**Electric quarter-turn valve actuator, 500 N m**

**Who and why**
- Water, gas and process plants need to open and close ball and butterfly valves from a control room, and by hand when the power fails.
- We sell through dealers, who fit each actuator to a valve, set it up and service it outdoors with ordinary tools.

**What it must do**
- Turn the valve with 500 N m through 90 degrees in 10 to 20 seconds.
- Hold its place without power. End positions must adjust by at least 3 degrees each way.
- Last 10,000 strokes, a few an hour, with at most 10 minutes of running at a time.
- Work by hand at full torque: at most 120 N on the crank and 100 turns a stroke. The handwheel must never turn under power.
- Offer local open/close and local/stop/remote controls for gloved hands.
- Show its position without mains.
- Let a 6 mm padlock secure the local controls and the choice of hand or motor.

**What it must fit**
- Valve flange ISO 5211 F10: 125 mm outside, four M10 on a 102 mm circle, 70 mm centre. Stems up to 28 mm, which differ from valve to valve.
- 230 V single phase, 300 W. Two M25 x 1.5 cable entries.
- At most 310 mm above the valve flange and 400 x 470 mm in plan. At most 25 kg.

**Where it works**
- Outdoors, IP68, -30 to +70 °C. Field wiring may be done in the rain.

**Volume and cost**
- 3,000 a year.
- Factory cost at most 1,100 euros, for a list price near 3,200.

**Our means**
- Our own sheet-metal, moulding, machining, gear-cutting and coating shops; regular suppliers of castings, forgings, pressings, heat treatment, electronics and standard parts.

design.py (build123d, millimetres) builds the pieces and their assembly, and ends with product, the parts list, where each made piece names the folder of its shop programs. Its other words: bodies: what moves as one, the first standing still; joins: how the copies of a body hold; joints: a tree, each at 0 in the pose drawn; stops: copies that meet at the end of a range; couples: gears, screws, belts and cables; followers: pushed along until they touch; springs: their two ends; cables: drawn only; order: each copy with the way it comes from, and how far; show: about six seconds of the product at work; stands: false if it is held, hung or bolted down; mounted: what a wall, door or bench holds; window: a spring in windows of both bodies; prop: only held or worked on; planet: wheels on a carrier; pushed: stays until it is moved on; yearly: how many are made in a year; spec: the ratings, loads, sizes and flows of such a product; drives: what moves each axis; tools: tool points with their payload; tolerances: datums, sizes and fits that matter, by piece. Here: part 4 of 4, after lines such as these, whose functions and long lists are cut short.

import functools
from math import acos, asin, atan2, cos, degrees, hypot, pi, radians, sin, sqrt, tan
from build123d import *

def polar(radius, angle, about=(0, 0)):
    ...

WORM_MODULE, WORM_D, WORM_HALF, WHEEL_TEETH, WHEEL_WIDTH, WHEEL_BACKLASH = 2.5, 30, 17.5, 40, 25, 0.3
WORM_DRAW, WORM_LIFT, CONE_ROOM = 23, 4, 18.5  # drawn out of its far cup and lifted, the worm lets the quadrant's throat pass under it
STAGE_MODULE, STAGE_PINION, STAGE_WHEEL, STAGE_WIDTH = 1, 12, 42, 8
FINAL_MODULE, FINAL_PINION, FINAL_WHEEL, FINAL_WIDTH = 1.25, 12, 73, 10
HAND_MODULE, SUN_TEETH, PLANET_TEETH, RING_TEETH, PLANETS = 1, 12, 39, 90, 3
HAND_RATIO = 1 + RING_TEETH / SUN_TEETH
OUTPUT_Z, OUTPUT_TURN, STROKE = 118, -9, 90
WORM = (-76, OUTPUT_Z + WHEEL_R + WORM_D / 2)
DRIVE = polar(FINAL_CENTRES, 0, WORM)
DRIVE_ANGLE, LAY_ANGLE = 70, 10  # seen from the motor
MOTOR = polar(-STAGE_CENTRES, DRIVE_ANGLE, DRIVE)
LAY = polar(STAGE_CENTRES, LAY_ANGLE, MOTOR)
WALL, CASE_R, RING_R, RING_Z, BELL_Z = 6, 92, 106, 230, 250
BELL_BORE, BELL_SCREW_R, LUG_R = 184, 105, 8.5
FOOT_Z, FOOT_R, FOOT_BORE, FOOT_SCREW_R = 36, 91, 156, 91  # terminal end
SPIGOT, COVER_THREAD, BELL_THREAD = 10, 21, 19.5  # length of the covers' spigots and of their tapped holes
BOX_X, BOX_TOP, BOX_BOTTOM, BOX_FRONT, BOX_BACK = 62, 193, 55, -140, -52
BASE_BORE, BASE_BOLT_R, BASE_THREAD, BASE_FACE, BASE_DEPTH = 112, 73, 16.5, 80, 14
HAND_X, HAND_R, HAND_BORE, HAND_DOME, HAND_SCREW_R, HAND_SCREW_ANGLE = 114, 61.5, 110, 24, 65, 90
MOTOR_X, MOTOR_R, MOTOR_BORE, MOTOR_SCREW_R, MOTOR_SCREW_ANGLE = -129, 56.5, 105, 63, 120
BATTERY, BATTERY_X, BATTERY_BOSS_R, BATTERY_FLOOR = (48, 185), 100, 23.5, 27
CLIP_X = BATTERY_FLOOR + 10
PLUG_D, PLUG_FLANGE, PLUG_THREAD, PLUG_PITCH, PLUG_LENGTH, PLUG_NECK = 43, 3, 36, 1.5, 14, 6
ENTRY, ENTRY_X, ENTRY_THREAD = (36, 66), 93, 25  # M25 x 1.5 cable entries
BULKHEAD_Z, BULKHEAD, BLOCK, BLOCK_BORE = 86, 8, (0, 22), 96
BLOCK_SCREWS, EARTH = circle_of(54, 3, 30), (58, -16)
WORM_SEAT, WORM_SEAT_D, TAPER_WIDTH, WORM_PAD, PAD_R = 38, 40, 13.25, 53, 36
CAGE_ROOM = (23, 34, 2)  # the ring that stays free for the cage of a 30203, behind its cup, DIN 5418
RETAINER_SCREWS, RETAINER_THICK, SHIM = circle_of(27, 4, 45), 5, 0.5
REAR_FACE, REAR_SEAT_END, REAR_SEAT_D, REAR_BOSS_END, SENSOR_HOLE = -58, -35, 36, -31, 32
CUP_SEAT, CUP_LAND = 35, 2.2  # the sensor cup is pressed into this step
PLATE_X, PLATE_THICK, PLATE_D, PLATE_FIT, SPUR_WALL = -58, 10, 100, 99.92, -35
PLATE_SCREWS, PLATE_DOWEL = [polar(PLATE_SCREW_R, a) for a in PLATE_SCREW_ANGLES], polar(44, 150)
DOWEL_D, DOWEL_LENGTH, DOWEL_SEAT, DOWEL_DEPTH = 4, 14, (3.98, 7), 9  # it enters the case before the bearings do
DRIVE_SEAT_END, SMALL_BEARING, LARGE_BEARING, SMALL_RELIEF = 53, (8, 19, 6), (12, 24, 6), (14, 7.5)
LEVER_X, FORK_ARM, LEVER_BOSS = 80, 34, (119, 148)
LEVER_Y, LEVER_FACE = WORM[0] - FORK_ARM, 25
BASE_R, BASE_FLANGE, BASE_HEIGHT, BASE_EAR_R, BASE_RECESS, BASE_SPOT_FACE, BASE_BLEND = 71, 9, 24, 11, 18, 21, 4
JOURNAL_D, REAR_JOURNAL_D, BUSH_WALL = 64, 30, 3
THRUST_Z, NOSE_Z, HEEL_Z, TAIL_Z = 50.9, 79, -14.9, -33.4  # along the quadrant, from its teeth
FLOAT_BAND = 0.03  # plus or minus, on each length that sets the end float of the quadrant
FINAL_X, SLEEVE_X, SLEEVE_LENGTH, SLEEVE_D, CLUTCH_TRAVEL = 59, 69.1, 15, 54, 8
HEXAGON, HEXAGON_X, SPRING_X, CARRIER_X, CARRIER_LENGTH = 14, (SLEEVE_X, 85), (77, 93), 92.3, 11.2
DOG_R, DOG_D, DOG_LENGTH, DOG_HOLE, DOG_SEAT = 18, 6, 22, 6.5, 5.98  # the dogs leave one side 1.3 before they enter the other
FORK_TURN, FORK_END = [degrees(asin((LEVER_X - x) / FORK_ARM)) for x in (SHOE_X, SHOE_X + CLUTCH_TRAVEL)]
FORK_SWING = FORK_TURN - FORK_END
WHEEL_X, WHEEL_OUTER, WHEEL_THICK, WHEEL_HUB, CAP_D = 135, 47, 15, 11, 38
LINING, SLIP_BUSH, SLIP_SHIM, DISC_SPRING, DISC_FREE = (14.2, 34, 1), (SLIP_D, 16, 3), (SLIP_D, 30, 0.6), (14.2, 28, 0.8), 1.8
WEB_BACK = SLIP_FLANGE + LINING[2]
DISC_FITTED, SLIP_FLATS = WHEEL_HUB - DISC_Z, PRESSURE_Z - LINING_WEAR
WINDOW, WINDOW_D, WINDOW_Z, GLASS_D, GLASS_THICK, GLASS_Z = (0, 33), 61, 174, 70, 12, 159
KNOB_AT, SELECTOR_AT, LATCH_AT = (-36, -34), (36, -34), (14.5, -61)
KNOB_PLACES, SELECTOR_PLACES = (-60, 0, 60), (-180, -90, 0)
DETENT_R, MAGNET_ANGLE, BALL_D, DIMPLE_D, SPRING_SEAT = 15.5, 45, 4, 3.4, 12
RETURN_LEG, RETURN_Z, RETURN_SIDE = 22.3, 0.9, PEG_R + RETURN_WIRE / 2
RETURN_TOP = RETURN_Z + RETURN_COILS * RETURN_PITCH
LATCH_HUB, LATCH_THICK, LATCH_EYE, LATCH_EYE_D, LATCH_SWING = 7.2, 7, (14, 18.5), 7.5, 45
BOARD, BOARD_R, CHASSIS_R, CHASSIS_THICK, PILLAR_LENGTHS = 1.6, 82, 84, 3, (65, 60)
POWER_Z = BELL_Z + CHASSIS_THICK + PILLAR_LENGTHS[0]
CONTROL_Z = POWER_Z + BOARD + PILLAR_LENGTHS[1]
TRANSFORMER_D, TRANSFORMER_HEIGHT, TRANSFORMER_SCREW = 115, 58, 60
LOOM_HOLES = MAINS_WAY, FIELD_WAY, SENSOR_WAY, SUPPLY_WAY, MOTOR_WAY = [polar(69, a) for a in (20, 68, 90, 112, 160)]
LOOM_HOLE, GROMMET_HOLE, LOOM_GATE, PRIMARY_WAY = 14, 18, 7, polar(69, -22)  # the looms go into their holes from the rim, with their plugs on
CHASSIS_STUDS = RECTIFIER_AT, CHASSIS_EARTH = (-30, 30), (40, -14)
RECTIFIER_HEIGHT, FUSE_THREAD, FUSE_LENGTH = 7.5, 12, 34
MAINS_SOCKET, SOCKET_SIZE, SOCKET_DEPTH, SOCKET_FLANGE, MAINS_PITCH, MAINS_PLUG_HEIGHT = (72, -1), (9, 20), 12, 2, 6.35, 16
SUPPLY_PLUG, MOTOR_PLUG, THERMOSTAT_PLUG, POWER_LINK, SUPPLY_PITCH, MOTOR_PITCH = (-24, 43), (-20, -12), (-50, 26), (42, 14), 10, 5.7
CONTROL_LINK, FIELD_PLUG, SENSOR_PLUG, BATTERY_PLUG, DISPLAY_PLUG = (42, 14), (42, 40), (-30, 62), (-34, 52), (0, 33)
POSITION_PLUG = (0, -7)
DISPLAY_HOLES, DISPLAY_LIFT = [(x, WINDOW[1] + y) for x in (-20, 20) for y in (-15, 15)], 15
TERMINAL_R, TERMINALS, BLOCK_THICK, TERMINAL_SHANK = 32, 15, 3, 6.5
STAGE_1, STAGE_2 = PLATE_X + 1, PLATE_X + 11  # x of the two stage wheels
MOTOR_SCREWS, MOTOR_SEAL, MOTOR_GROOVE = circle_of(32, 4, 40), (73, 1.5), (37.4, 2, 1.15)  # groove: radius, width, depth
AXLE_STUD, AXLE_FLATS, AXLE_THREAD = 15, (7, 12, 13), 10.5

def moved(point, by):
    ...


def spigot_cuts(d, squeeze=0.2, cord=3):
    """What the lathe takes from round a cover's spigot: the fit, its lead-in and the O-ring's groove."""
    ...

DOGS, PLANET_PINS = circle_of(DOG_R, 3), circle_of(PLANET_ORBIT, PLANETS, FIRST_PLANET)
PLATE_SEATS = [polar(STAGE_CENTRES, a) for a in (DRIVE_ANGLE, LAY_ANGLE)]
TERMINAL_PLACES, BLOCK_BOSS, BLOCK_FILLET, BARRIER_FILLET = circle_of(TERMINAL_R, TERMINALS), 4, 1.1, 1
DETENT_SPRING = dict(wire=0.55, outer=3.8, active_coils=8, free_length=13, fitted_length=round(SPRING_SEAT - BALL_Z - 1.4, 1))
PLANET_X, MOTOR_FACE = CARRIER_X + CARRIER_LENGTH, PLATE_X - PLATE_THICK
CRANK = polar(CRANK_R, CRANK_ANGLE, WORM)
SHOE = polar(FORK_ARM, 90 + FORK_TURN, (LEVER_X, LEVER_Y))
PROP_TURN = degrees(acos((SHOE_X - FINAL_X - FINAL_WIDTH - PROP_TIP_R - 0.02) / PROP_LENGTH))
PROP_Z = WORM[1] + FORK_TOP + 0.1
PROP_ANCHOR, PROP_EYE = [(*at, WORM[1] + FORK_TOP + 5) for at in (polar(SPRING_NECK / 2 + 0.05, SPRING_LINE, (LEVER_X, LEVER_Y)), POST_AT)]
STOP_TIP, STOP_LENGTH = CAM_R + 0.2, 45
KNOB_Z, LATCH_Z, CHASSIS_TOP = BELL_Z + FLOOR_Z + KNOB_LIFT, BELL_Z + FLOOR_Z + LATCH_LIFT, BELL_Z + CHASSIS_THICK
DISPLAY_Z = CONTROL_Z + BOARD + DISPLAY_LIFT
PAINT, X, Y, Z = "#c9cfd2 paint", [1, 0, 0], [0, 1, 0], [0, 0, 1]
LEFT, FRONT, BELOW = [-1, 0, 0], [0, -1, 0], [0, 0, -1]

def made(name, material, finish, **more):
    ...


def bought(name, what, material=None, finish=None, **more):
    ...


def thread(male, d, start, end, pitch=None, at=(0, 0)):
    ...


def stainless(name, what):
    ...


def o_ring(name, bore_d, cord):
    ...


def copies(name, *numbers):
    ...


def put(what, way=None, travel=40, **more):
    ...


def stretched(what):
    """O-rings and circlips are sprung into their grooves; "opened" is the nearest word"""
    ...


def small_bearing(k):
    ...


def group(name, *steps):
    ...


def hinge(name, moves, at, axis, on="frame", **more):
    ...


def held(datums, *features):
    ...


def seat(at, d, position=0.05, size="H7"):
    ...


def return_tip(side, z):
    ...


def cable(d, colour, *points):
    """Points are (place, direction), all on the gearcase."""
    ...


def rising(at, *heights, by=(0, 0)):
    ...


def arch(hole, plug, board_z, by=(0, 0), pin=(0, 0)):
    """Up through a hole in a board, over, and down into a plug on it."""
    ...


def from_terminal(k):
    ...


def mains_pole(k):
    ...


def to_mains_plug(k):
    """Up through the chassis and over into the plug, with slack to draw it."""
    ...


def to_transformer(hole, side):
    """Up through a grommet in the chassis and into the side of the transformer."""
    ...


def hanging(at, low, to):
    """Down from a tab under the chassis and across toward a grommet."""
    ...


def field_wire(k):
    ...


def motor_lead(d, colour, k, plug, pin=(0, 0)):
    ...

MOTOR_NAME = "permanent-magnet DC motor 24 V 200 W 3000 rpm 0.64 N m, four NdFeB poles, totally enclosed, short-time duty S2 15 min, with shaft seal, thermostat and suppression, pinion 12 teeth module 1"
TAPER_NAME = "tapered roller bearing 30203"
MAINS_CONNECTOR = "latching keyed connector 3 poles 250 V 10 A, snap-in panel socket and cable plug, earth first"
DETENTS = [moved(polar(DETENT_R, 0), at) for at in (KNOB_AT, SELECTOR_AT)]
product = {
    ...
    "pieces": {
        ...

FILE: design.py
        **made("Crank axle", "stainless steel 303", "stainless steel", threads=[thread(True, 8, -AXLE_STUD, -2.5)]),
        **made("Crank grip", "PA6-GF30", "#232529 plastic"),
        **made("Control knob", "ASA", "black plastic"),
        **made("Control knob cap", "ASA", "black plastic"),
        **made("Selector knob", "ASA", "#e8372c plastic"),
        **made("Selector cap", "ASA", "black plastic"),
        **made("Lock latch", "PA6-GF30", "black plastic"),
        **made("Window ring", "stainless steel 304", "stainless steel"),
        **made("Battery plug", "PA6-GF30", "black plastic", threads=[thread(True, PLUG_THREAD, -PLUG_LENGTH, -PLUG_NECK, PLUG_PITCH)]),
        **made("Terminal block", "PBT-GF30 V0", "black plastic"),
        **made("Terminal", "brass C360", "brass"),
        **made("Chassis", "aluminium 5052-H32", "aluminium"),
        **made("Power board", "FR4", "green"),
        **made("Control board", "FR4", "black"),
        **made("Position board", "FR4", "green"),
        **made("Nameplate", "aluminium 5052-H32", "black paint"),
        **made("Inspection tag", "card", "white"),

        **made("Slip hub", "stainless steel 303", "stainless steel"),
        **made("Pressure plate", "stainless steel 304", "stainless steel"),
        **bought("Motor", MOTOR_NAME, "steel", "black paint", grams=1200, threads=[thread(False, 5, 0, -10, at=p) for p in MOTOR_SCREWS]),
        **bought("Motor rotor", MOTOR_NAME, "steel", "steel", grams=720),
        **bought("Transformer", "toroidal transformer 230 V to 20 V 300 VA with thermal cut-out and thermal fuse", "copper", "black plastic", grams=2700),
        **bought("Rectifier", "bridge rectifier GBPC3502 35 A 200 V", "plastic", "black plastic", grams=15),
        **bought("Mains fuse", "sealed panel fuse holder with fuse T 3.15 A 250 V 5 x 20", "PA6", "black plastic", grams=10, threads=[thread(True, FUSE_THREAD, 0, -12, 1)]),
        **bought("Fuse holder nut", "panel nut M12x1", "PA6", "black plastic", threads=[thread(False, FUSE_THREAD, 0, 3, 1)]),
        **bought("Mains socket", MAINS_CONNECTOR, "PA6", "white plastic", grams=4),
        **bought("Mains plug", MAINS_CONNECTOR, "PA6", "white plastic", grams=4),
        **bought("Lever knob", "tapered knob 18 x 40 with M6 insert", "bakelite", "black plastic", threads=[thread(False, 6, 0, 16)]),
        **bought("Tag string", "cotton twine 1 mm, knotted", "cotton cord", "white"),
        **bought("Earth lug", "ring terminal M4 for 1.5 mm2", "copper", "tin"),
        **bought("Display", "LCD module 5 V 0.2 W I2C with backlight", "glass", "#1c1f1e plastic", grams=18),
        **bought("Battery", "lithium battery 9 V in the size of a 6LR61, rated for -30 to +70 degrees C", "steel", "black paint", grams=46),
        **bought("Battery clip", "snap connector for a 9 V battery", "plastic", "black plastic", grams=3),
        **bought("Window", "toughened glass disc 70 x 12", "glass", "clear", grams=115),
        **bought("Worm bearing cone", TAPER_NAME, "bearing steel 100Cr6", "steel", grams=50),
        **bought("Worm bearing cup", TAPER_NAME, "bearing steel 100Cr6", "steel", grams=30),
        **bought("Bearing 698 inner", "BEARING 698"),
        **bought("Bearing 698 outer", "BEARING 698"),
        **bought("Bearing 6901 inner", "BEARING 6901"),
        **bought("Bearing 6901 outer", "BEARING 6901"),
        **bought("Position magnet", "MAGNET 6x3"),  # magnetised across its diameter
        **bought("Knob magnet", "MAGNET 6x5"),
        **bought("Detent ball", "BALL 4", "stainless steel 420", "stainless steel"),
        **bought("Carrier bush", "wrapped plain bush ISO 3547 10x12x7, PTFE on bronze", "bronze", "bronze"),
        **bought("Clutch dog", f"ISO2338 {DOG_D}x{DOG_LENGTH}"),
        **bought("Plate dowel", f"ISO2338 {DOWEL_D}x{DOWEL_LENGTH}"),
        **bought("Spring post", "grooved pin with neck DIN 1469 C 2x6", "steel", "steel"),
        **bought("Gear circlip", "circlip DIN 471 17x1", "spring steel", "blackened steel"),
        **bought("Spring circlip", "circlip DIN 471 12x1", "spring steel", "blackened steel"),
        **bought("Spring washer", "shim washer DIN 988 12x22x1", "steel", "steel"),
        **bought("Bearing shim", f"bearing shim ring {CAGE_ROOM[1]}x{WORM_SEAT_D}x{SHIM}, its thickness chosen for 0.05 of end play", "steel", "steel"),
        **bought("Slip bush", "plastic plain bush {}x{}x{}".format(*SLIP_BUSH), "acetal (POM)", "black plastic"),
        **bought("Friction washer", "friction washer {}x{}x{} for torque limiters, resin-bonded lining, friction 0.35".format(*LINING), "phenolic laminate", "brown plastic"),
        **bought("Disc spring", f"disc spring DIN 2093 C {DISC_SPRING[1]}, {DISC_FREE} high when free, 680 N at {DISC_FITTED:.1f}", "stainless spring steel 301", "stainless steel"),
        **stainless("Slip shim", "shim ring {}x{}x{}, its thickness chosen so that the handwheel slips at 5.5 to 6 N m".format(*SLIP_SHIM)),
        **bought("Prop clip", "DIN6799 3.2"),
        **bought("Fork clip", "DIN6799 5"),
        **bought("Lever circlip", "DIN6799 7"),
        **bought("Plate seal washer", "bonded seal washer M4", "steel", "zinc steel"),
        **bought("Stop seal washer", "thread-sealing washer M12, its rubber lip on the thread", "stainless steel 316", "stainless steel"),
        **bought("Latch wave washer", "wave washer 9.3 x 14.5, 1.4 high when free", "stainless spring steel 301", "stainless steel"),
        **bought("Grommet", "slit rubber grommet 14 x 18 x 3", "rubber EPDM", "black rubber"),
        **bought("Oil plug", "screw plug DIN 908 M12x1.5 with sealing ring", "stainless steel 316", "stainless steel", threads=[thread(True, 12, 0, -9, 1.5)]),
        **bought("Entry plug", "blanking plug M25x1.5 IP68 with sealing ring", "PA6", "black plastic", threads=[thread(True, ENTRY_THREAD, 0, -12, 1.5)]),
        **{name: piece for name, length in zip(("Lower pillar", "Upper pillar"), PILLAR_LENGTHS) for piece in bought(
            name, f"hexagon spacer M5x{length} male-female", "steel", "zinc steel", threads=[thread(True, 5, 0, -11), thread(False, 5, length, length - 11)]).values()},
        **bought("Display spacer", f"hexagon spacer M3x{DISPLAY_LIFT}", "brass", "brass", threads=[thread(False, 3, DISPLAY_LIFT, 0)]),
        **o_ring("Bell cover", BELL_BORE - 5, 3), **o_ring("Handwheel cover", HAND_BORE - 5, 3), **o_ring("Motor cover", MOTOR_BORE - 5, 3),
        **o_ring("Terminal cover", FOOT_BORE - 5.5, 3), **o_ring("Terminal block", BLOCK_BORE - 5, 3), **o_ring("Base", BASE_BORE - 5, 3),
        **o_ring("Motor plate", PLATE_D - 4.2, 2.5), **o_ring("Sensor cup", REAR_SEAT_D - 3.2, 2), **o_ring("Output", JOURNAL_D - 0.5, 3.55),
        **o_ring("Motor", *MOTOR_SEAL), **o_ring("Handwheel shaft", 9.5, 2.5), **o_ring("Lever", 7.5, 1.5), **o_ring("Window", GLASS_D - 0.5, 3), **o_ring("Battery plug", PLUG_THREAD - 0.5, 2.8),
        **stainless("Bell cover screw", "ISO4762 M8x40"), **stainless("Cover screw", "ISO4762 M8x25"),
        **stainless("Base bolt", "ISO4017 M10x25"), **stainless("Base washer", "ISO7089 M10"), **stainless("Drive bush screw", "ISO4762 M4x12"),
        **stainless("Stop bolt", f"ISO4017 M12x{STOP_LENGTH} A4-80"), **stainless("Stop nut", "ISO4032 M12"), **stainless("Crank nut", "ISO7040 M8"), **stainless("Hub screw", "ISO10642 M5x12"),
        **stainless("Button screw", "ISO7380 M4x8"), **stainless("Large washer", "washer ISO 7093 M4"), **stainless("Latch screw", "ISO7380 M6x8"), **stainless("Lever knob screw", "ISO10642 M6x16"),
        **stainless("Nameplate screw", "ISO7045 M2x4"), **stainless("Earth screw", "ISO7380 M5x8"), **stainless("Earth washer", "ISO7089 M5"),
        **bought("Retainer screw", "ISO10642 M6x16"), **bought("Plate screw", "ISO4762 M4x20"), **bought("Motor screw", "ISO4762 M5x12"),
        **bought("Position board screw", "ISO7045 M2x5"), **bought("Small screw", "ISO7045 M3x6"), **bought("Board screw", "ISO7380 M5x8"),
        **bought("Terminal screw", "ISO7045 M4x6"), **bought("Terminal block screw", "ISO7045 M4x10"),
        **bought("Transformer screw", f"ISO4762 M6x{TRANSFORMER_SCREW}"), **bought("Transformer nut", "ISO4032 M6"),
        **bought("Chassis stud", "STUD M4x16"), **bought("Chassis nut", "ISO4032 M4"),
    },
    # The motor gear runs free on the worm shaft and drives it by the dogs; in hand drive they leave it and take the carrier instead.
    # Bodies and couples stand for motor drive, in which the handwheel spins free
    "bodies": {
        "frame": ["Gearcase-1"],
        "output": ["Quadrant-1", "Drive bush-1", *copies("Drive bush screw", 2), "Magnet holder-1", "Position magnet-1"],
        "worm": ["Worm shaft-1", *copies("Worm bearing cone", 2), "Motor gear-1", "Gear circlip-1", "Spring washer-1", "Spring circlip-1", "Clutch spring-1"],
        "sleeve": ["Clutch sleeve-1", *copies("Clutch dog", 3)],
        "drive shaft": ["Drive pinion shaft-1", "Stage wheel-1", "Bearing 698 inner-1", "Bearing 6901 inner-1"],
        "lay shaft": ["Lay pinion shaft-1", "Stage wheel-2", *copies("Bearing 698 inner", 2, 3)],
        "rotor": ["Motor rotor-1"],
        "carrier": ["Planet carrier-1", "Carrier bush-1", *copies("Planet pin", 3)],
        **{f"planet {k}": [f"Planet-{k}"] for k in (1, 2, 3)},
        "sun": ["Handwheel shaft-1", "Slip hub-1", "Pressure plate-1", "Slip shim-1", "Disc spring-1", "Hub cap-1", "Hub screw-1"],
        "handwheel": ["Handwheel-1", "Slip bush-1", *copies("Friction washer", 2), "Crank axle-1", "Crank nut-1", "Large washer-2", "Button screw-2"],
        "grip": ["Crank grip-1"],
        "lever": ["Lever shaft-1", "Clutch fork-1", *copies("Fork pin", 2), "Prop clip-1", "Prop spring-1", "Fork clip-1", "Lever circlip-1", "Lever O-ring-1", "Hand lever-1", "Large washer-1", "Button screw-1",
                  "Lever knob-1", "Lever knob screw-1"],
        "prop": ["Prop-1", "Spring post-1"],
        "knob": ["Control knob-1", "Control knob cap-1", "Knob magnet-1", "Detent spring-1"],
        "selector": ["Selector knob-1", "Selector cap-1", "Knob magnet-2", "Detent spring-2"],
        "knob ball": ["Detent ball-1"],
        "selector ball": ["Detent ball-2"],
        "latch": ["Lock latch-1"],
    },
    # Screws in turning parts and in the oil room are set with thread lock; the 1.2 l of gear oil, in which the motor's pinion and the second stage wheel dip with the valve below, is not drawn
    "joins": [
        ["Rear bush-1", "Gearcase-1", "press"], ["Front bush-1", "Base-1", "press"], ["Handwheel bush-1", "Handwheel cover-1", "press"],
        ["Ring gear-1", "Handwheel cover-1", "press"], ["Magnet holder-1", "Quadrant-1", "press"], ["Position magnet-1", "Magnet holder-1", "glue"],
        ["Stage wheel-1", "Drive pinion shaft-1", "press"], ["Stage wheel-2", "Lay pinion shaft-1", "press"], ["Plate dowel-1", "Motor plate-1", "press"], ["Carrier bush-1", "Planet carrier-1", "press"],
        ["Spring post-1", "Prop-1", "press"], ["Sensor cup-1", "Gearcase-1", "press"], ["Mains socket-1", "Chassis-1", "snap"],
        ["Bearing 698 inner-1", "Drive pinion shaft-1", "press"], ["Bearing 6901 inner-1", "Drive pinion shaft-1", "press"],
        *[[ring, "Lay pinion shaft-1", "press"] for ring in copies("Bearing 698 inner", 2, 3)],
        *[[cone, "Worm shaft-1", "press"] for cone in copies("Worm bearing cone", 2)],
        *[[dog, "Clutch sleeve-1", "press"] for dog in copies("Clutch dog", 3)],
        *[[pin, "Planet carrier-1", "press"] for pin in copies("Planet pin", 3)],
        *[[pin, "Clutch fork-1", "press"] for pin in copies("Fork pin", 2)],
        *[[pin, "Terminal block-1", "press"] for pin in copies("Terminal", TERMINALS)],
        *[[stud, "Chassis-1", "press"] for stud in copies("Chassis stud", 2)],
        ["Slip bush-1", "Handwheel-1", "press"],
        *[[lining, "Handwheel-1", "glue"] for lining in copies("Friction washer", 2)],  # epoxy on the bare web, cured under the spring; they slip dry on the stainless faces
        ["Control knob cap-1", "Control knob-1", "glue"], ["Selector cap-1", "Selector knob-1", "glue"],
        ["Tag string-1", "Stop bolt-2", "tie"], ["Tag string-1", "Inspection tag-1", "tie"],
        ["Knob magnet-1", "Control knob-1", "glue"], ["Knob magnet-2", "Selector knob-1", "glue"],
    ],
    "joints": [
        hinge("output", "output", (0, WORM[0], OUTPUT_Z), Y, range=[OUTPUT_TURN - STROKE / 2, OUTPUT_TURN + STROKE / 2]),
        hinge("worm", "worm", (0, *WORM), X),
        hinge("drive shaft", "drive shaft", (0, *DRIVE), X),
        hinge("lay shaft", "lay shaft", (STAGE_2, *LAY), X),
        hinge("rotor", "rotor", (MOTOR_FACE, *MOTOR), X),
        hinge("handwheel", "sun", (HAND_X, *WORM), X, holds_by="hand"),
        hinge("slip", "handwheel", (WHEEL_X + WEB_BACK, *WORM), X, on="sun", holds_by=["Friction washer-2", "Pressure plate-1"]),
        hinge("grip", "grip", (WHEEL_X + WHEEL_THICK, *CRANK), X, on="handwheel"),
        hinge("carrier", "carrier", (PLANET_X, *WORM), X),
        *[hinge(f"planet {k}", f"planet {k}", (PLANET_X, *moved(p, WORM)), X, on="carrier") for k, p in enumerate(PLANET_PINS, 1)],
        hinge("hand lever", "lever", (LEVER_X, LEVER_Y, WORM[1]), Z, range=[-FORK_SWING, 0], holds_by="hand"),
        {"name": "clutch", "type": "slide", "on": "worm", "moves": "sleeve", "at": [SLEEVE_X, *WORM], "axis": X, "range": [0, CLUTCH_TRAVEL]},
        hinge("prop", "prop", (*SHOE, PROP_Z), Z, on="lever", range=[FORK_SWING - PROP_TURN, 0]),  # the motor knocks it over to either side; one side is listed
        hinge("knob", "knob", (*KNOB_AT, KNOB_Z), Z, range=[KNOB_PLACES[0], KNOB_PLACES[-1]], holds_by=["Detent ball-1", "Bell cover-1"]),
        hinge("selector", "selector", (*SELECTOR_AT, KNOB_Z), Z, range=[SELECTOR_PLACES[0], SELECTOR_PLACES[-1]], holds_by=["Detent ball-2", "Bell cover-1"]),
        *[{"name": f"{name} ball", "type": "slide", "on": name, "moves": f"{name} ball", "at": [*at, KNOB_Z], "axis": Z, "range": [0, 1]} for name, at in zip(("knob", "selector"), DETENTS)],
        hinge("latch", "latch", (*LATCH_AT, LATCH_Z), Z, range=[0, LATCH_SWING], holds_by=["Latch wave washer-1", "Lock latch-1"]),
    ],
    "stops": [
        {"joint": "output", "at": OUTPUT_TURN - STROKE / 2, "between": ["Quadrant-1", "Stop bolt-1"]},
        {"joint": "output", "at": OUTPUT_TURN + STROKE / 2, "between": ["Quadrant-1", "Stop bolt-2"]},
    ],
    "couples": [
        {"follows": "worm", "drive": "output", "ratio": WHEEL_TEETH, "between": ["Worm shaft-1", "Quadrant-1"]},
        {"follows": "drive shaft", "drive": "worm", "ratio": -FINAL_WHEEL / FINAL_PINION, "between": ["Drive pinion shaft-1", "Motor gear-1"]},
        {"follows": "lay shaft", "drive": "drive shaft", "ratio": -STAGE_WHEEL / STAGE_PINION, "between": ["Lay pinion shaft-1", "Stage wheel-1"]},
        {"follows": "rotor", "drive": "lay shaft", "ratio": -STAGE_WHEEL / STAGE_PINION, "between": ["Motor rotor-1", "Stage wheel-2"]},
        {"follows": "carrier", "drive": "handwheel", "ratio": 1 / HAND_RATIO, "between": ["Planet-1", "Handwheel shaft-1"], "planet": True},
        *[{"follows": f"planet {k}", "drive": "carrier", "ratio": -RING_TEETH / PLANET_TEETH, "between": [f"Planet-{k}", "Ring gear-1"], "planet": True} for k in (1, 2, 3)],
    ],
    "followers": [
        {"joint": "clutch", "between": ["Clutch sleeve-1", "Fork pin-1"], "pushed": True},
        {"joint": "prop", "between": ["Prop-1", "Motor gear-1"], "toward": -1},
        {"joint": "knob ball", "between": ["Detent ball-1", "Bell cover-1"], "toward": -1},
        {"joint": "selector ball", "between": ["Detent ball-2", "Bell cover-1"], "toward": -1},
    ],
    "springs": [
        {"copy": "Clutch spring-1", "from": ["sleeve", [SPRING_X[0], *WORM]], "to": ["worm", [SPRING_X[1], *WORM]]},
        {"copy": "Prop spring-1", "from": ["lever", list(PROP_ANCHOR)], "to": ["prop", list(PROP_EYE)]},
        {"copy": "Centring spring-1", "window": True, "from": ["frame", return_tip(-1, RETURN_Z)], "to": ["knob", return_tip(1, RETURN_TOP)]},
        *[{"copy": f"Detent spring-{k}", "from": [name, [*at, KNOB_Z + SPRING_SEAT]], "to": [f"{name} ball", [*at, KNOB_Z + SPRING_SEAT - DETENT_SPRING["fitted_length"]]]}
          for k, name, at in zip((1, 2), ("knob", "selector"), DETENTS)],
    ],
    "drives": [{"joint": "output", "by": ["Motor-1", "Motor rotor-1"], "rated": 500, "peak": 600, "speed": 6, "brake": False}],
    "tools": [{"on": "Drive bush-1", "at": [0, BOX_FRONT - BASE_HEIGHT, OUTPUT_Z], "payload_kg": 0}],
    "order": [
        put("Gearcase"),
        group("sensor", put("Sensor cup"), stretched("Sensor cup O-ring"), put("Position board", Y), put(copies("Position board screw", 2), Y)),
        put("@sensor", FRONT, 130), put("Rear bush", FRONT, 130),
        group("worm", put("Worm shaft"), put("Worm bearing cone-1", X, 70), put("Worm bearing cone-2", LEFT)),
        put("Worm bearing cup-2", X, 190), put("@worm", X, 170),
        group("output", put("Quadrant"), put("Magnet holder", Y), put("Position magnet", Y)),
        put("@output", FRONT, 120, aside={copy: [WORM_DRAW, 0, WORM_LIFT] for copy in ("Worm shaft-1", *copies("Worm bearing cone", 2))}),
        group("base", put("Base"), stretched("Output O-ring"), put("Front bush", Y), stretched("Base O-ring")),
        put("@base", FRONT), put(copies("Base washer", 4), FRONT), put(copies("Base bolt", 4), FRONT, 50),
        put("Worm bearing cup-1", X, 100), put("Bearing shim", X, 80), put("Bearing retainer", X, 80), put(copies("Retainer screw", 4), X, 90),
        put("Drive bush", FRONT, 70), put(copies("Drive bush screw", 2), FRONT),
        group("drive shaft", put("Drive pinion shaft"), put(["Bearing 6901 inner", "Bearing 6901 outer"], LEFT, 130), put("Stage wheel-1", LEFT), put(small_bearing(1), LEFT)),
        group("lay shaft", put("Lay pinion shaft"), put("Stage wheel-2", LEFT), put(small_bearing(2), LEFT), put(small_bearing(3), X)),
        group("spur train", put("@drive shaft"), put("@lay shaft", (0, *polar(1, (LAY_ANGLE + DRIVE_ANGLE) / 2 - 90)))), put("@spur train", LEFT, 220),
        group("motor", put("Motor plate"), put("Plate dowel", X), stretched("Motor plate O-ring"), put("Motor O-ring", LEFT), put(["Motor", "Motor rotor"], LEFT), put(copies("Motor screw", 4), X)),
        put("@motor", LEFT, 220), put(copies("Plate seal washer", 4), LEFT, 100), put(copies("Plate screw", 4), LEFT, 100),
        group("motor cover", put("Motor cover"), stretched("Motor cover O-ring")),
        put("@motor cover", LEFT), put(copies("Cover screw", 4, 6), LEFT),
        put("Motor gear", X, 80), stretched("Gear circlip"),
        group("fork", put("Clutch fork"), put("Fork pin-1", BELOW, 15), put("Fork pin-2", Z, 15), put("Prop", Z), put("Prop clip", LEFT, 15), put("Spring post", Z, 15)),
        group("clutch", put("Clutch sleeve"), put(copies("Clutch dog", 3), X), put("@fork", FRONT, 50)),
        put("@clutch", X, 70), put("Clutch spring", X, 60), put("Spring washer", X), stretched("Spring circlip"),
        group("lever", put("Lever shaft"), stretched("Lever O-ring"), put("Hand lever", BELOW), put("Large washer-1", BELOW), put("Button screw-1", BELOW), put("Lever knob screw", Z), put("Lever knob", BELOW)),
        put("@lever", BELOW, 115), put("Lever circlip", X, 45), put("Fork clip", (*polar(1, FORK_TURN), 0), 15), put("Prop spring", X),
        group("carrier", put("Planet carrier"), put("Carrier bush", X), put(copies("Planet", 3), X), put(copies("Planet pin", 3), X)),
        put("@carrier", X),
        group("hand cover", put("Handwheel cover"), stretched("Handwheel shaft O-ring"), put("Handwheel bush", LEFT), put("Ring gear", LEFT), put("Handwheel shaft", LEFT, 60), stretched("Handwheel cover O-ring")),
        put("@hand cover", X), put(copies("Cover screw", 3), X),
        group("handwheel", put("Handwheel"), put("Slip bush", X), put("Crank axle", X), put("Crank nut", LEFT), put("Crank grip", X, 70), put("Large washer-2", X), put("Button screw-2", X)),
        put("Slip hub", X), put("Friction washer-1", X), put("@handwheel", X), put("Friction washer-2", X),
        put("Pressure plate", X), put("Slip shim", X), put("Disc spring", X), put("Hub cap", X), put("Hub screw", X),
        *[step for k, way in ((1, X), (2, LEFT)) for step in (put(f"Stop seal washer-{k}", way), put(f"Stop nut-{k}", way), put(f"Stop bolt-{k}", way, 60), put(f"Entry plug-{k}", way))],
        put("Oil plug", LEFT), put("Nameplate", LEFT, 20), put(copies("Nameplate screw", 4), LEFT, 20),
        group("terminals", put("Terminal block"), put(copies("Terminal", TERMINALS), BELOW), put(copies("Terminal screw", TERMINALS), BELOW), stretched("Terminal block O-ring"),
              put("Mains fuse", BELOW), put("Fuse holder nut", Z)),
        put("@terminals", BELOW, 80), put(copies("Terminal block screw", 3), BELOW, 80), put("Earth washer", BELOW, 80), put("Earth screw", BELOW, 80),
        group("terminal cover", put("Terminal cover"), stretched("Terminal cover O-ring")),
        put("@terminal cover", BELOW), put(copies("Cover screw", 7, 10), BELOW),
        group("chassis", put("Chassis"), put(copies("Chassis stud", 2), Z), put(copies("Grommet", 6), Z, 10), put("Mains socket", Z), put(["Rectifier", "Earth lug"], BELOW),
              put(copies("Chassis nut", 2), BELOW), put("Transformer", Z), put("Transformer screw", Z, 70), put("Transformer nut", BELOW)),
        put("@chassis", Z), put("Mains plug", Z), put(copies("Lower pillar", 4), Z), put("Power board", Z), put(copies("Upper pillar", 4), Z),
        group("control", put("Control board"), put(copies("Display spacer", 4), Z), put(copies("Small screw", 8)[::2], BELOW), put("Display", Z), put(copies("Small screw", 8)[1::2], Z)),
        put("@control", Z), put(copies("Board screw", 4), Z),
        group("bell", put("Bell cover"), put("Window", BELOW, 190), stretched("Window O-ring"), put("Window ring", BELOW, 190), put(copies("Small screw", 9, 11), BELOW, 190), stretched("Bell cover O-ring"),
              put("Centring spring", Z),
              *[step for k, name in ((1, "Control knob"), (2, "Selector knob")) for step in (
                  group(name, put(name), put(f"Knob magnet-{k}", BELOW), put(f"Detent spring-{k}", BELOW), put(f"Detent ball-{k}", BELOW)),
                  put("@" + name, Z), put(f"Large washer-{k + 2}", Z), put(f"Button screw-{k + 2}", Z))],
              put("Control knob cap", Z), put("Selector cap", Z), put("Latch wave washer", Z), put("Lock latch", Z), put("Latch screw", Z)),
        put("@bell", Z, 180), put(copies("Bell cover screw", 4), Z, 60),
        put("Battery spring", X, 90), put("Battery clip", X, 90), put("Battery", X, 90),
        group("plug", put("Battery plug"), stretched("Battery plug O-ring")), put("@plug", X),
        put("Inspection tag", LEFT), put("Tag string", in_place="tied"),
    ],
    "show": [
        {"move": {"selector": -180}, "seconds": 0.8},
        {"move": {"knob": 60}, "seconds": 0.4},
        {"move": {"output": OUTPUT_TURN + STROKE / 2}, "seconds": 1.2, "steady": True},
        {"move": {"knob": -60}, "seconds": 0.5},
        {"move": {"output": OUTPUT_TURN - STROKE / 2}, "seconds": 2.2, "steady": True},
        {"move": {"knob": 0, "selector": -90}, "seconds": 0.6},
        {"move": {"handwheel": 720}, "seconds": 1.2},
    ],
    # Supply: 230 V, 1.3 A running and 2 A at most, from terminals L and N, through the fuse in the terminal block and the mains plug, to the transformer; PE goes to the gearcase and the chassis.
    # Battery: cut off by a MOSFET. Turning the black knob to OPEN closes a reed switch that wakes the display, and the controller holds it on while the valve moves.
    # Motor: a bridge of four 60 V MOSFETs on the power board, by the red and black leads; a comparator at 12 A, or its thermostat by the white two-core lead, shuts their drivers down.
    # Position sensor: I2C of the controller, by the sensor cable. Display: the same bus, by its own lead.
    # Knobs: Hall switches on the control board; in STOP no switch powers the drivers' enable line.
    # Field: four opto inputs (open, close, stop, emergency), four relay contacts and 24 V for push buttons, by twelve grey wires.
    "cables": [
        cable(2.2, "brown plastic", *from_terminal(0), ((*moved(BLOCK, (20, 0)), BULKHEAD_Z + 31), LEFT), ((*moved(BLOCK, (5, 0)), BULKHEAD_Z + 27), LEFT)),
        cable(2.2, "brown plastic", *rising(BLOCK, BULKHEAD_Z - BLOCK_THICK + FUSE_LENGTH), *rising((22, 16), 170), *to_mains_plug(0)),
        cable(2.2, "blue plastic", *from_terminal(-1), *rising((45, 14), 185), *to_mains_plug(1)),
        cable(2.6, "#9acd32 plastic", *from_terminal(-2), *rising((30, 8), 160), *to_mains_plug(-1)),
        *[cable(2.2, colour, *hanging(mains_pole(k), SOCKET_DEPTH - CHASSIS_THICK, PRIMARY_WAY), *to_transformer(PRIMARY_WAY, side)) for colour, k, side in (("brown plastic", 0, 1), ("blue plastic", 1, -1))],
        cable(2.6, "#9acd32 plastic", *hanging(mains_pole(-1), SOCKET_DEPTH - CHASSIS_THICK, CHASSIS_EARTH), ((CHASSIS_EARTH[0] + 4.5, CHASSIS_EARTH[1], BELL_Z - 0.8), Z)),
        cable(2.6, "#9acd32 plastic", ((*moved(TERMINAL_PLACES[-2], BLOCK), BULKHEAD_Z - 9), BELOW), ((38, -8, BULKHEAD_Z - 24), (*polar(1, -21), 0)), ((*EARTH, BULKHEAD_Z - 3.7), Z)),
        *[cable(3.3, "yellow plastic", *hanging(moved(RECTIFIER_AT, tab), RECTIFIER_HEIGHT, SUPPLY_WAY), *to_transformer(SUPPLY_WAY, side)) for tab, side in (((-9, 9), 1), ((9, -9), -1))],
        *[cable(3.3, colour, *hanging(moved(RECTIFIER_AT, (9 * side, 9 * side)), RECTIFIER_HEIGHT, SUPPLY_WAY), *rising(SUPPLY_WAY, BELL_Z - 5, by=(1 + 2.5 * side, -2)),
                *rising(SUPPLY_WAY, BELL_Z + 35, by=(1 + 2.5 * side, 0)), *arch(SUPPLY_WAY, SUPPLY_PLUG, POWER_Z, (1 + 2.5 * side, 0), (SUPPLY_PITCH / 2 * side, 0)))
          for colour, side in (("red plastic", 1), ("black plastic", -1))],
        motor_lead(2.8, "black plastic", 0, MOTOR_PLUG, (-MOTOR_PITCH / 2, 0)), motor_lead(2.8, "red plastic", 1, MOTOR_PLUG, (MOTOR_PITCH / 2, 0)), motor_lead(2.4, "white plastic", -1, THERMOSTAT_PLUG),
        cable(4, "grey plastic", *rising(POWER_LINK, POWER_Z + BOARD, POWER_Z + 14), *arch(MAINS_WAY, CONTROL_LINK, CONTROL_Z)),
        cable(3.2, "black plastic", ((0, REAR_SEAT_END + BOARD, OUTPUT_Z + POSITION_PLUG[1]), Y), ((0, -22, OUTPUT_Z + POSITION_PLUG[1]), Y), *rising((-12, 25), 150), *rising(SENSOR_WAY, BELL_Z - 25, POWER_Z, by=(0, 2.5)),
              *arch(SENSOR_WAY, SENSOR_PLUG, CONTROL_Z, (0, 2.5))),
        *[cable(1.3, colour, *[((x, BATTERY[0], BATTERY[1] + side), LEFT) for x in (CLIP_X, 16)], ((6, 62 + side, 165), BELOW), ((-3, 66 + side, 150), LEFT),
                *rising((-12, 66 + side), 165), *rising((-3 + side, 58), 205), *rising(SENSOR_WAY, BELL_Z - 15, POWER_Z, by=(side, -2.5)),
                *arch(SENSOR_WAY, BATTERY_PLUG, CONTROL_Z, (side, -2.5), (side, 0))) for colour, side in (("red plastic", -1.25), ("black plastic", 1.25))],
        cable(3.2, "grey plastic", *rising(DISPLAY_PLUG, CONTROL_Z + BOARD, DISPLAY_Z)),
        *[field_wire(k) for k in range(12)],
    ],
    "stands": False,
    "mounted": ["Base-1"],
    # The quadrant's end float of 0.2 is set by five lengths, in gearcase, base, both bushes and itself; each is cut in one set-up and held to 0.03.
    "tolerances": {
        "Gearcase": held(
            [[0, BOX_FRONT, OUTPUT_Z + BASE_BORE / 2 + 4], [0, BOX_FRONT + SPIGOT / 2, OUTPUT_Z + BASE_BORE / 2]],
            {"at": [REAR_SEAT_D / 2 + 3, REAR_FACE, OUTPUT_Z], "place": FLOAT_BAND},
            {"at": [0, BELL_BORE / 2, BELL_Z - SPIGOT / 2], "size": "H8"},
            {"at": [0, FOOT_BORE / 2, FOOT_Z + SPIGOT / 2], "size": "H8"},
            seat([0, REAR_FACE + 5, OUTPUT_Z], REAR_SEAT_D), seat([0, REAR_SEAT_END - CUP_LAND / 2, OUTPUT_Z], CUP_SEAT),
            *[seat([side * (WORM_SEAT + TAPER_WIDTH / 2), *WORM], WORM_SEAT_D) for side in (1, -1)],
            seat([DRIVE_SEAT_END - LARGE_BEARING[2] / 2, *DRIVE], LARGE_BEARING[1]), seat([SPUR_WALL + SMALL_BEARING[2] / 2, *LAY], SMALL_BEARING[1]),
            {"at": [PLATE_X - 2, *MOTOR], "d": PLATE_D, "size": "H7"},
            seat([PLATE_X + 2, *moved(PLATE_DOWEL, MOTOR)], DOWEL_D, 0.03)),
        "Motor plate": held(
            [[0, -PLATE_D / 4, 0], [PLATE_FIT / 2, 0, -2]],
            {"at": [PLATE_FIT / 2, 0, -2], "size": "h7"},
            *[seat([*p, -SMALL_BEARING[2] / 2], SMALL_BEARING[1]) for p in PLATE_SEATS],
            {"at": [*PLATE_DOWEL, -2], "d": DOWEL_SEAT[0], "position": 0.03}),
        "Base": held([[BASE_BORE / 2 + 5, 0, 0]], {"at": [BASE_BORE / 2 - 10, 0, -SPIGOT], "place": FLOAT_BAND}),
        "Quadrant": held([[0, JOURNAL_D / 2 + 1.5, THRUST_Z]], {"at": [0, REAR_JOURNAL_D / 2 + 3, HEEL_Z], "place": FLOAT_BAND}),
        **{name: held([[d / 2 + BUSH_WALL + 1.5, 0, 0]], {"at": [d / 2 + BUSH_WALL, 0, -BUSH_WALL], "place": FLOAT_BAND}) for name, d in (("Front bush", JOURNAL_D), ("Rear bush", REAR_JOURNAL_D))},
        **{name: held([[r, 0, 0]], {"at": [spigot_cuts(d)[-1][0], 0, -1.5], "size": "h8"})
           for name, d, r in (("Bell cover", BELL_BORE, BELL_SCREW_R + 6), ("Terminal cover", FOOT_BORE, FOOT_BORE / 2 + 4))},
    },
    "spec": {"grams": 22000, "volts": 230, "watts": 300, "ip": 68, "celsius": [-30, 70], "use": "outdoor", "mates": [["Base-1", "PCD 102"]],
             "loads": [{"joint": "output", "newton_metres": 500}]},
}
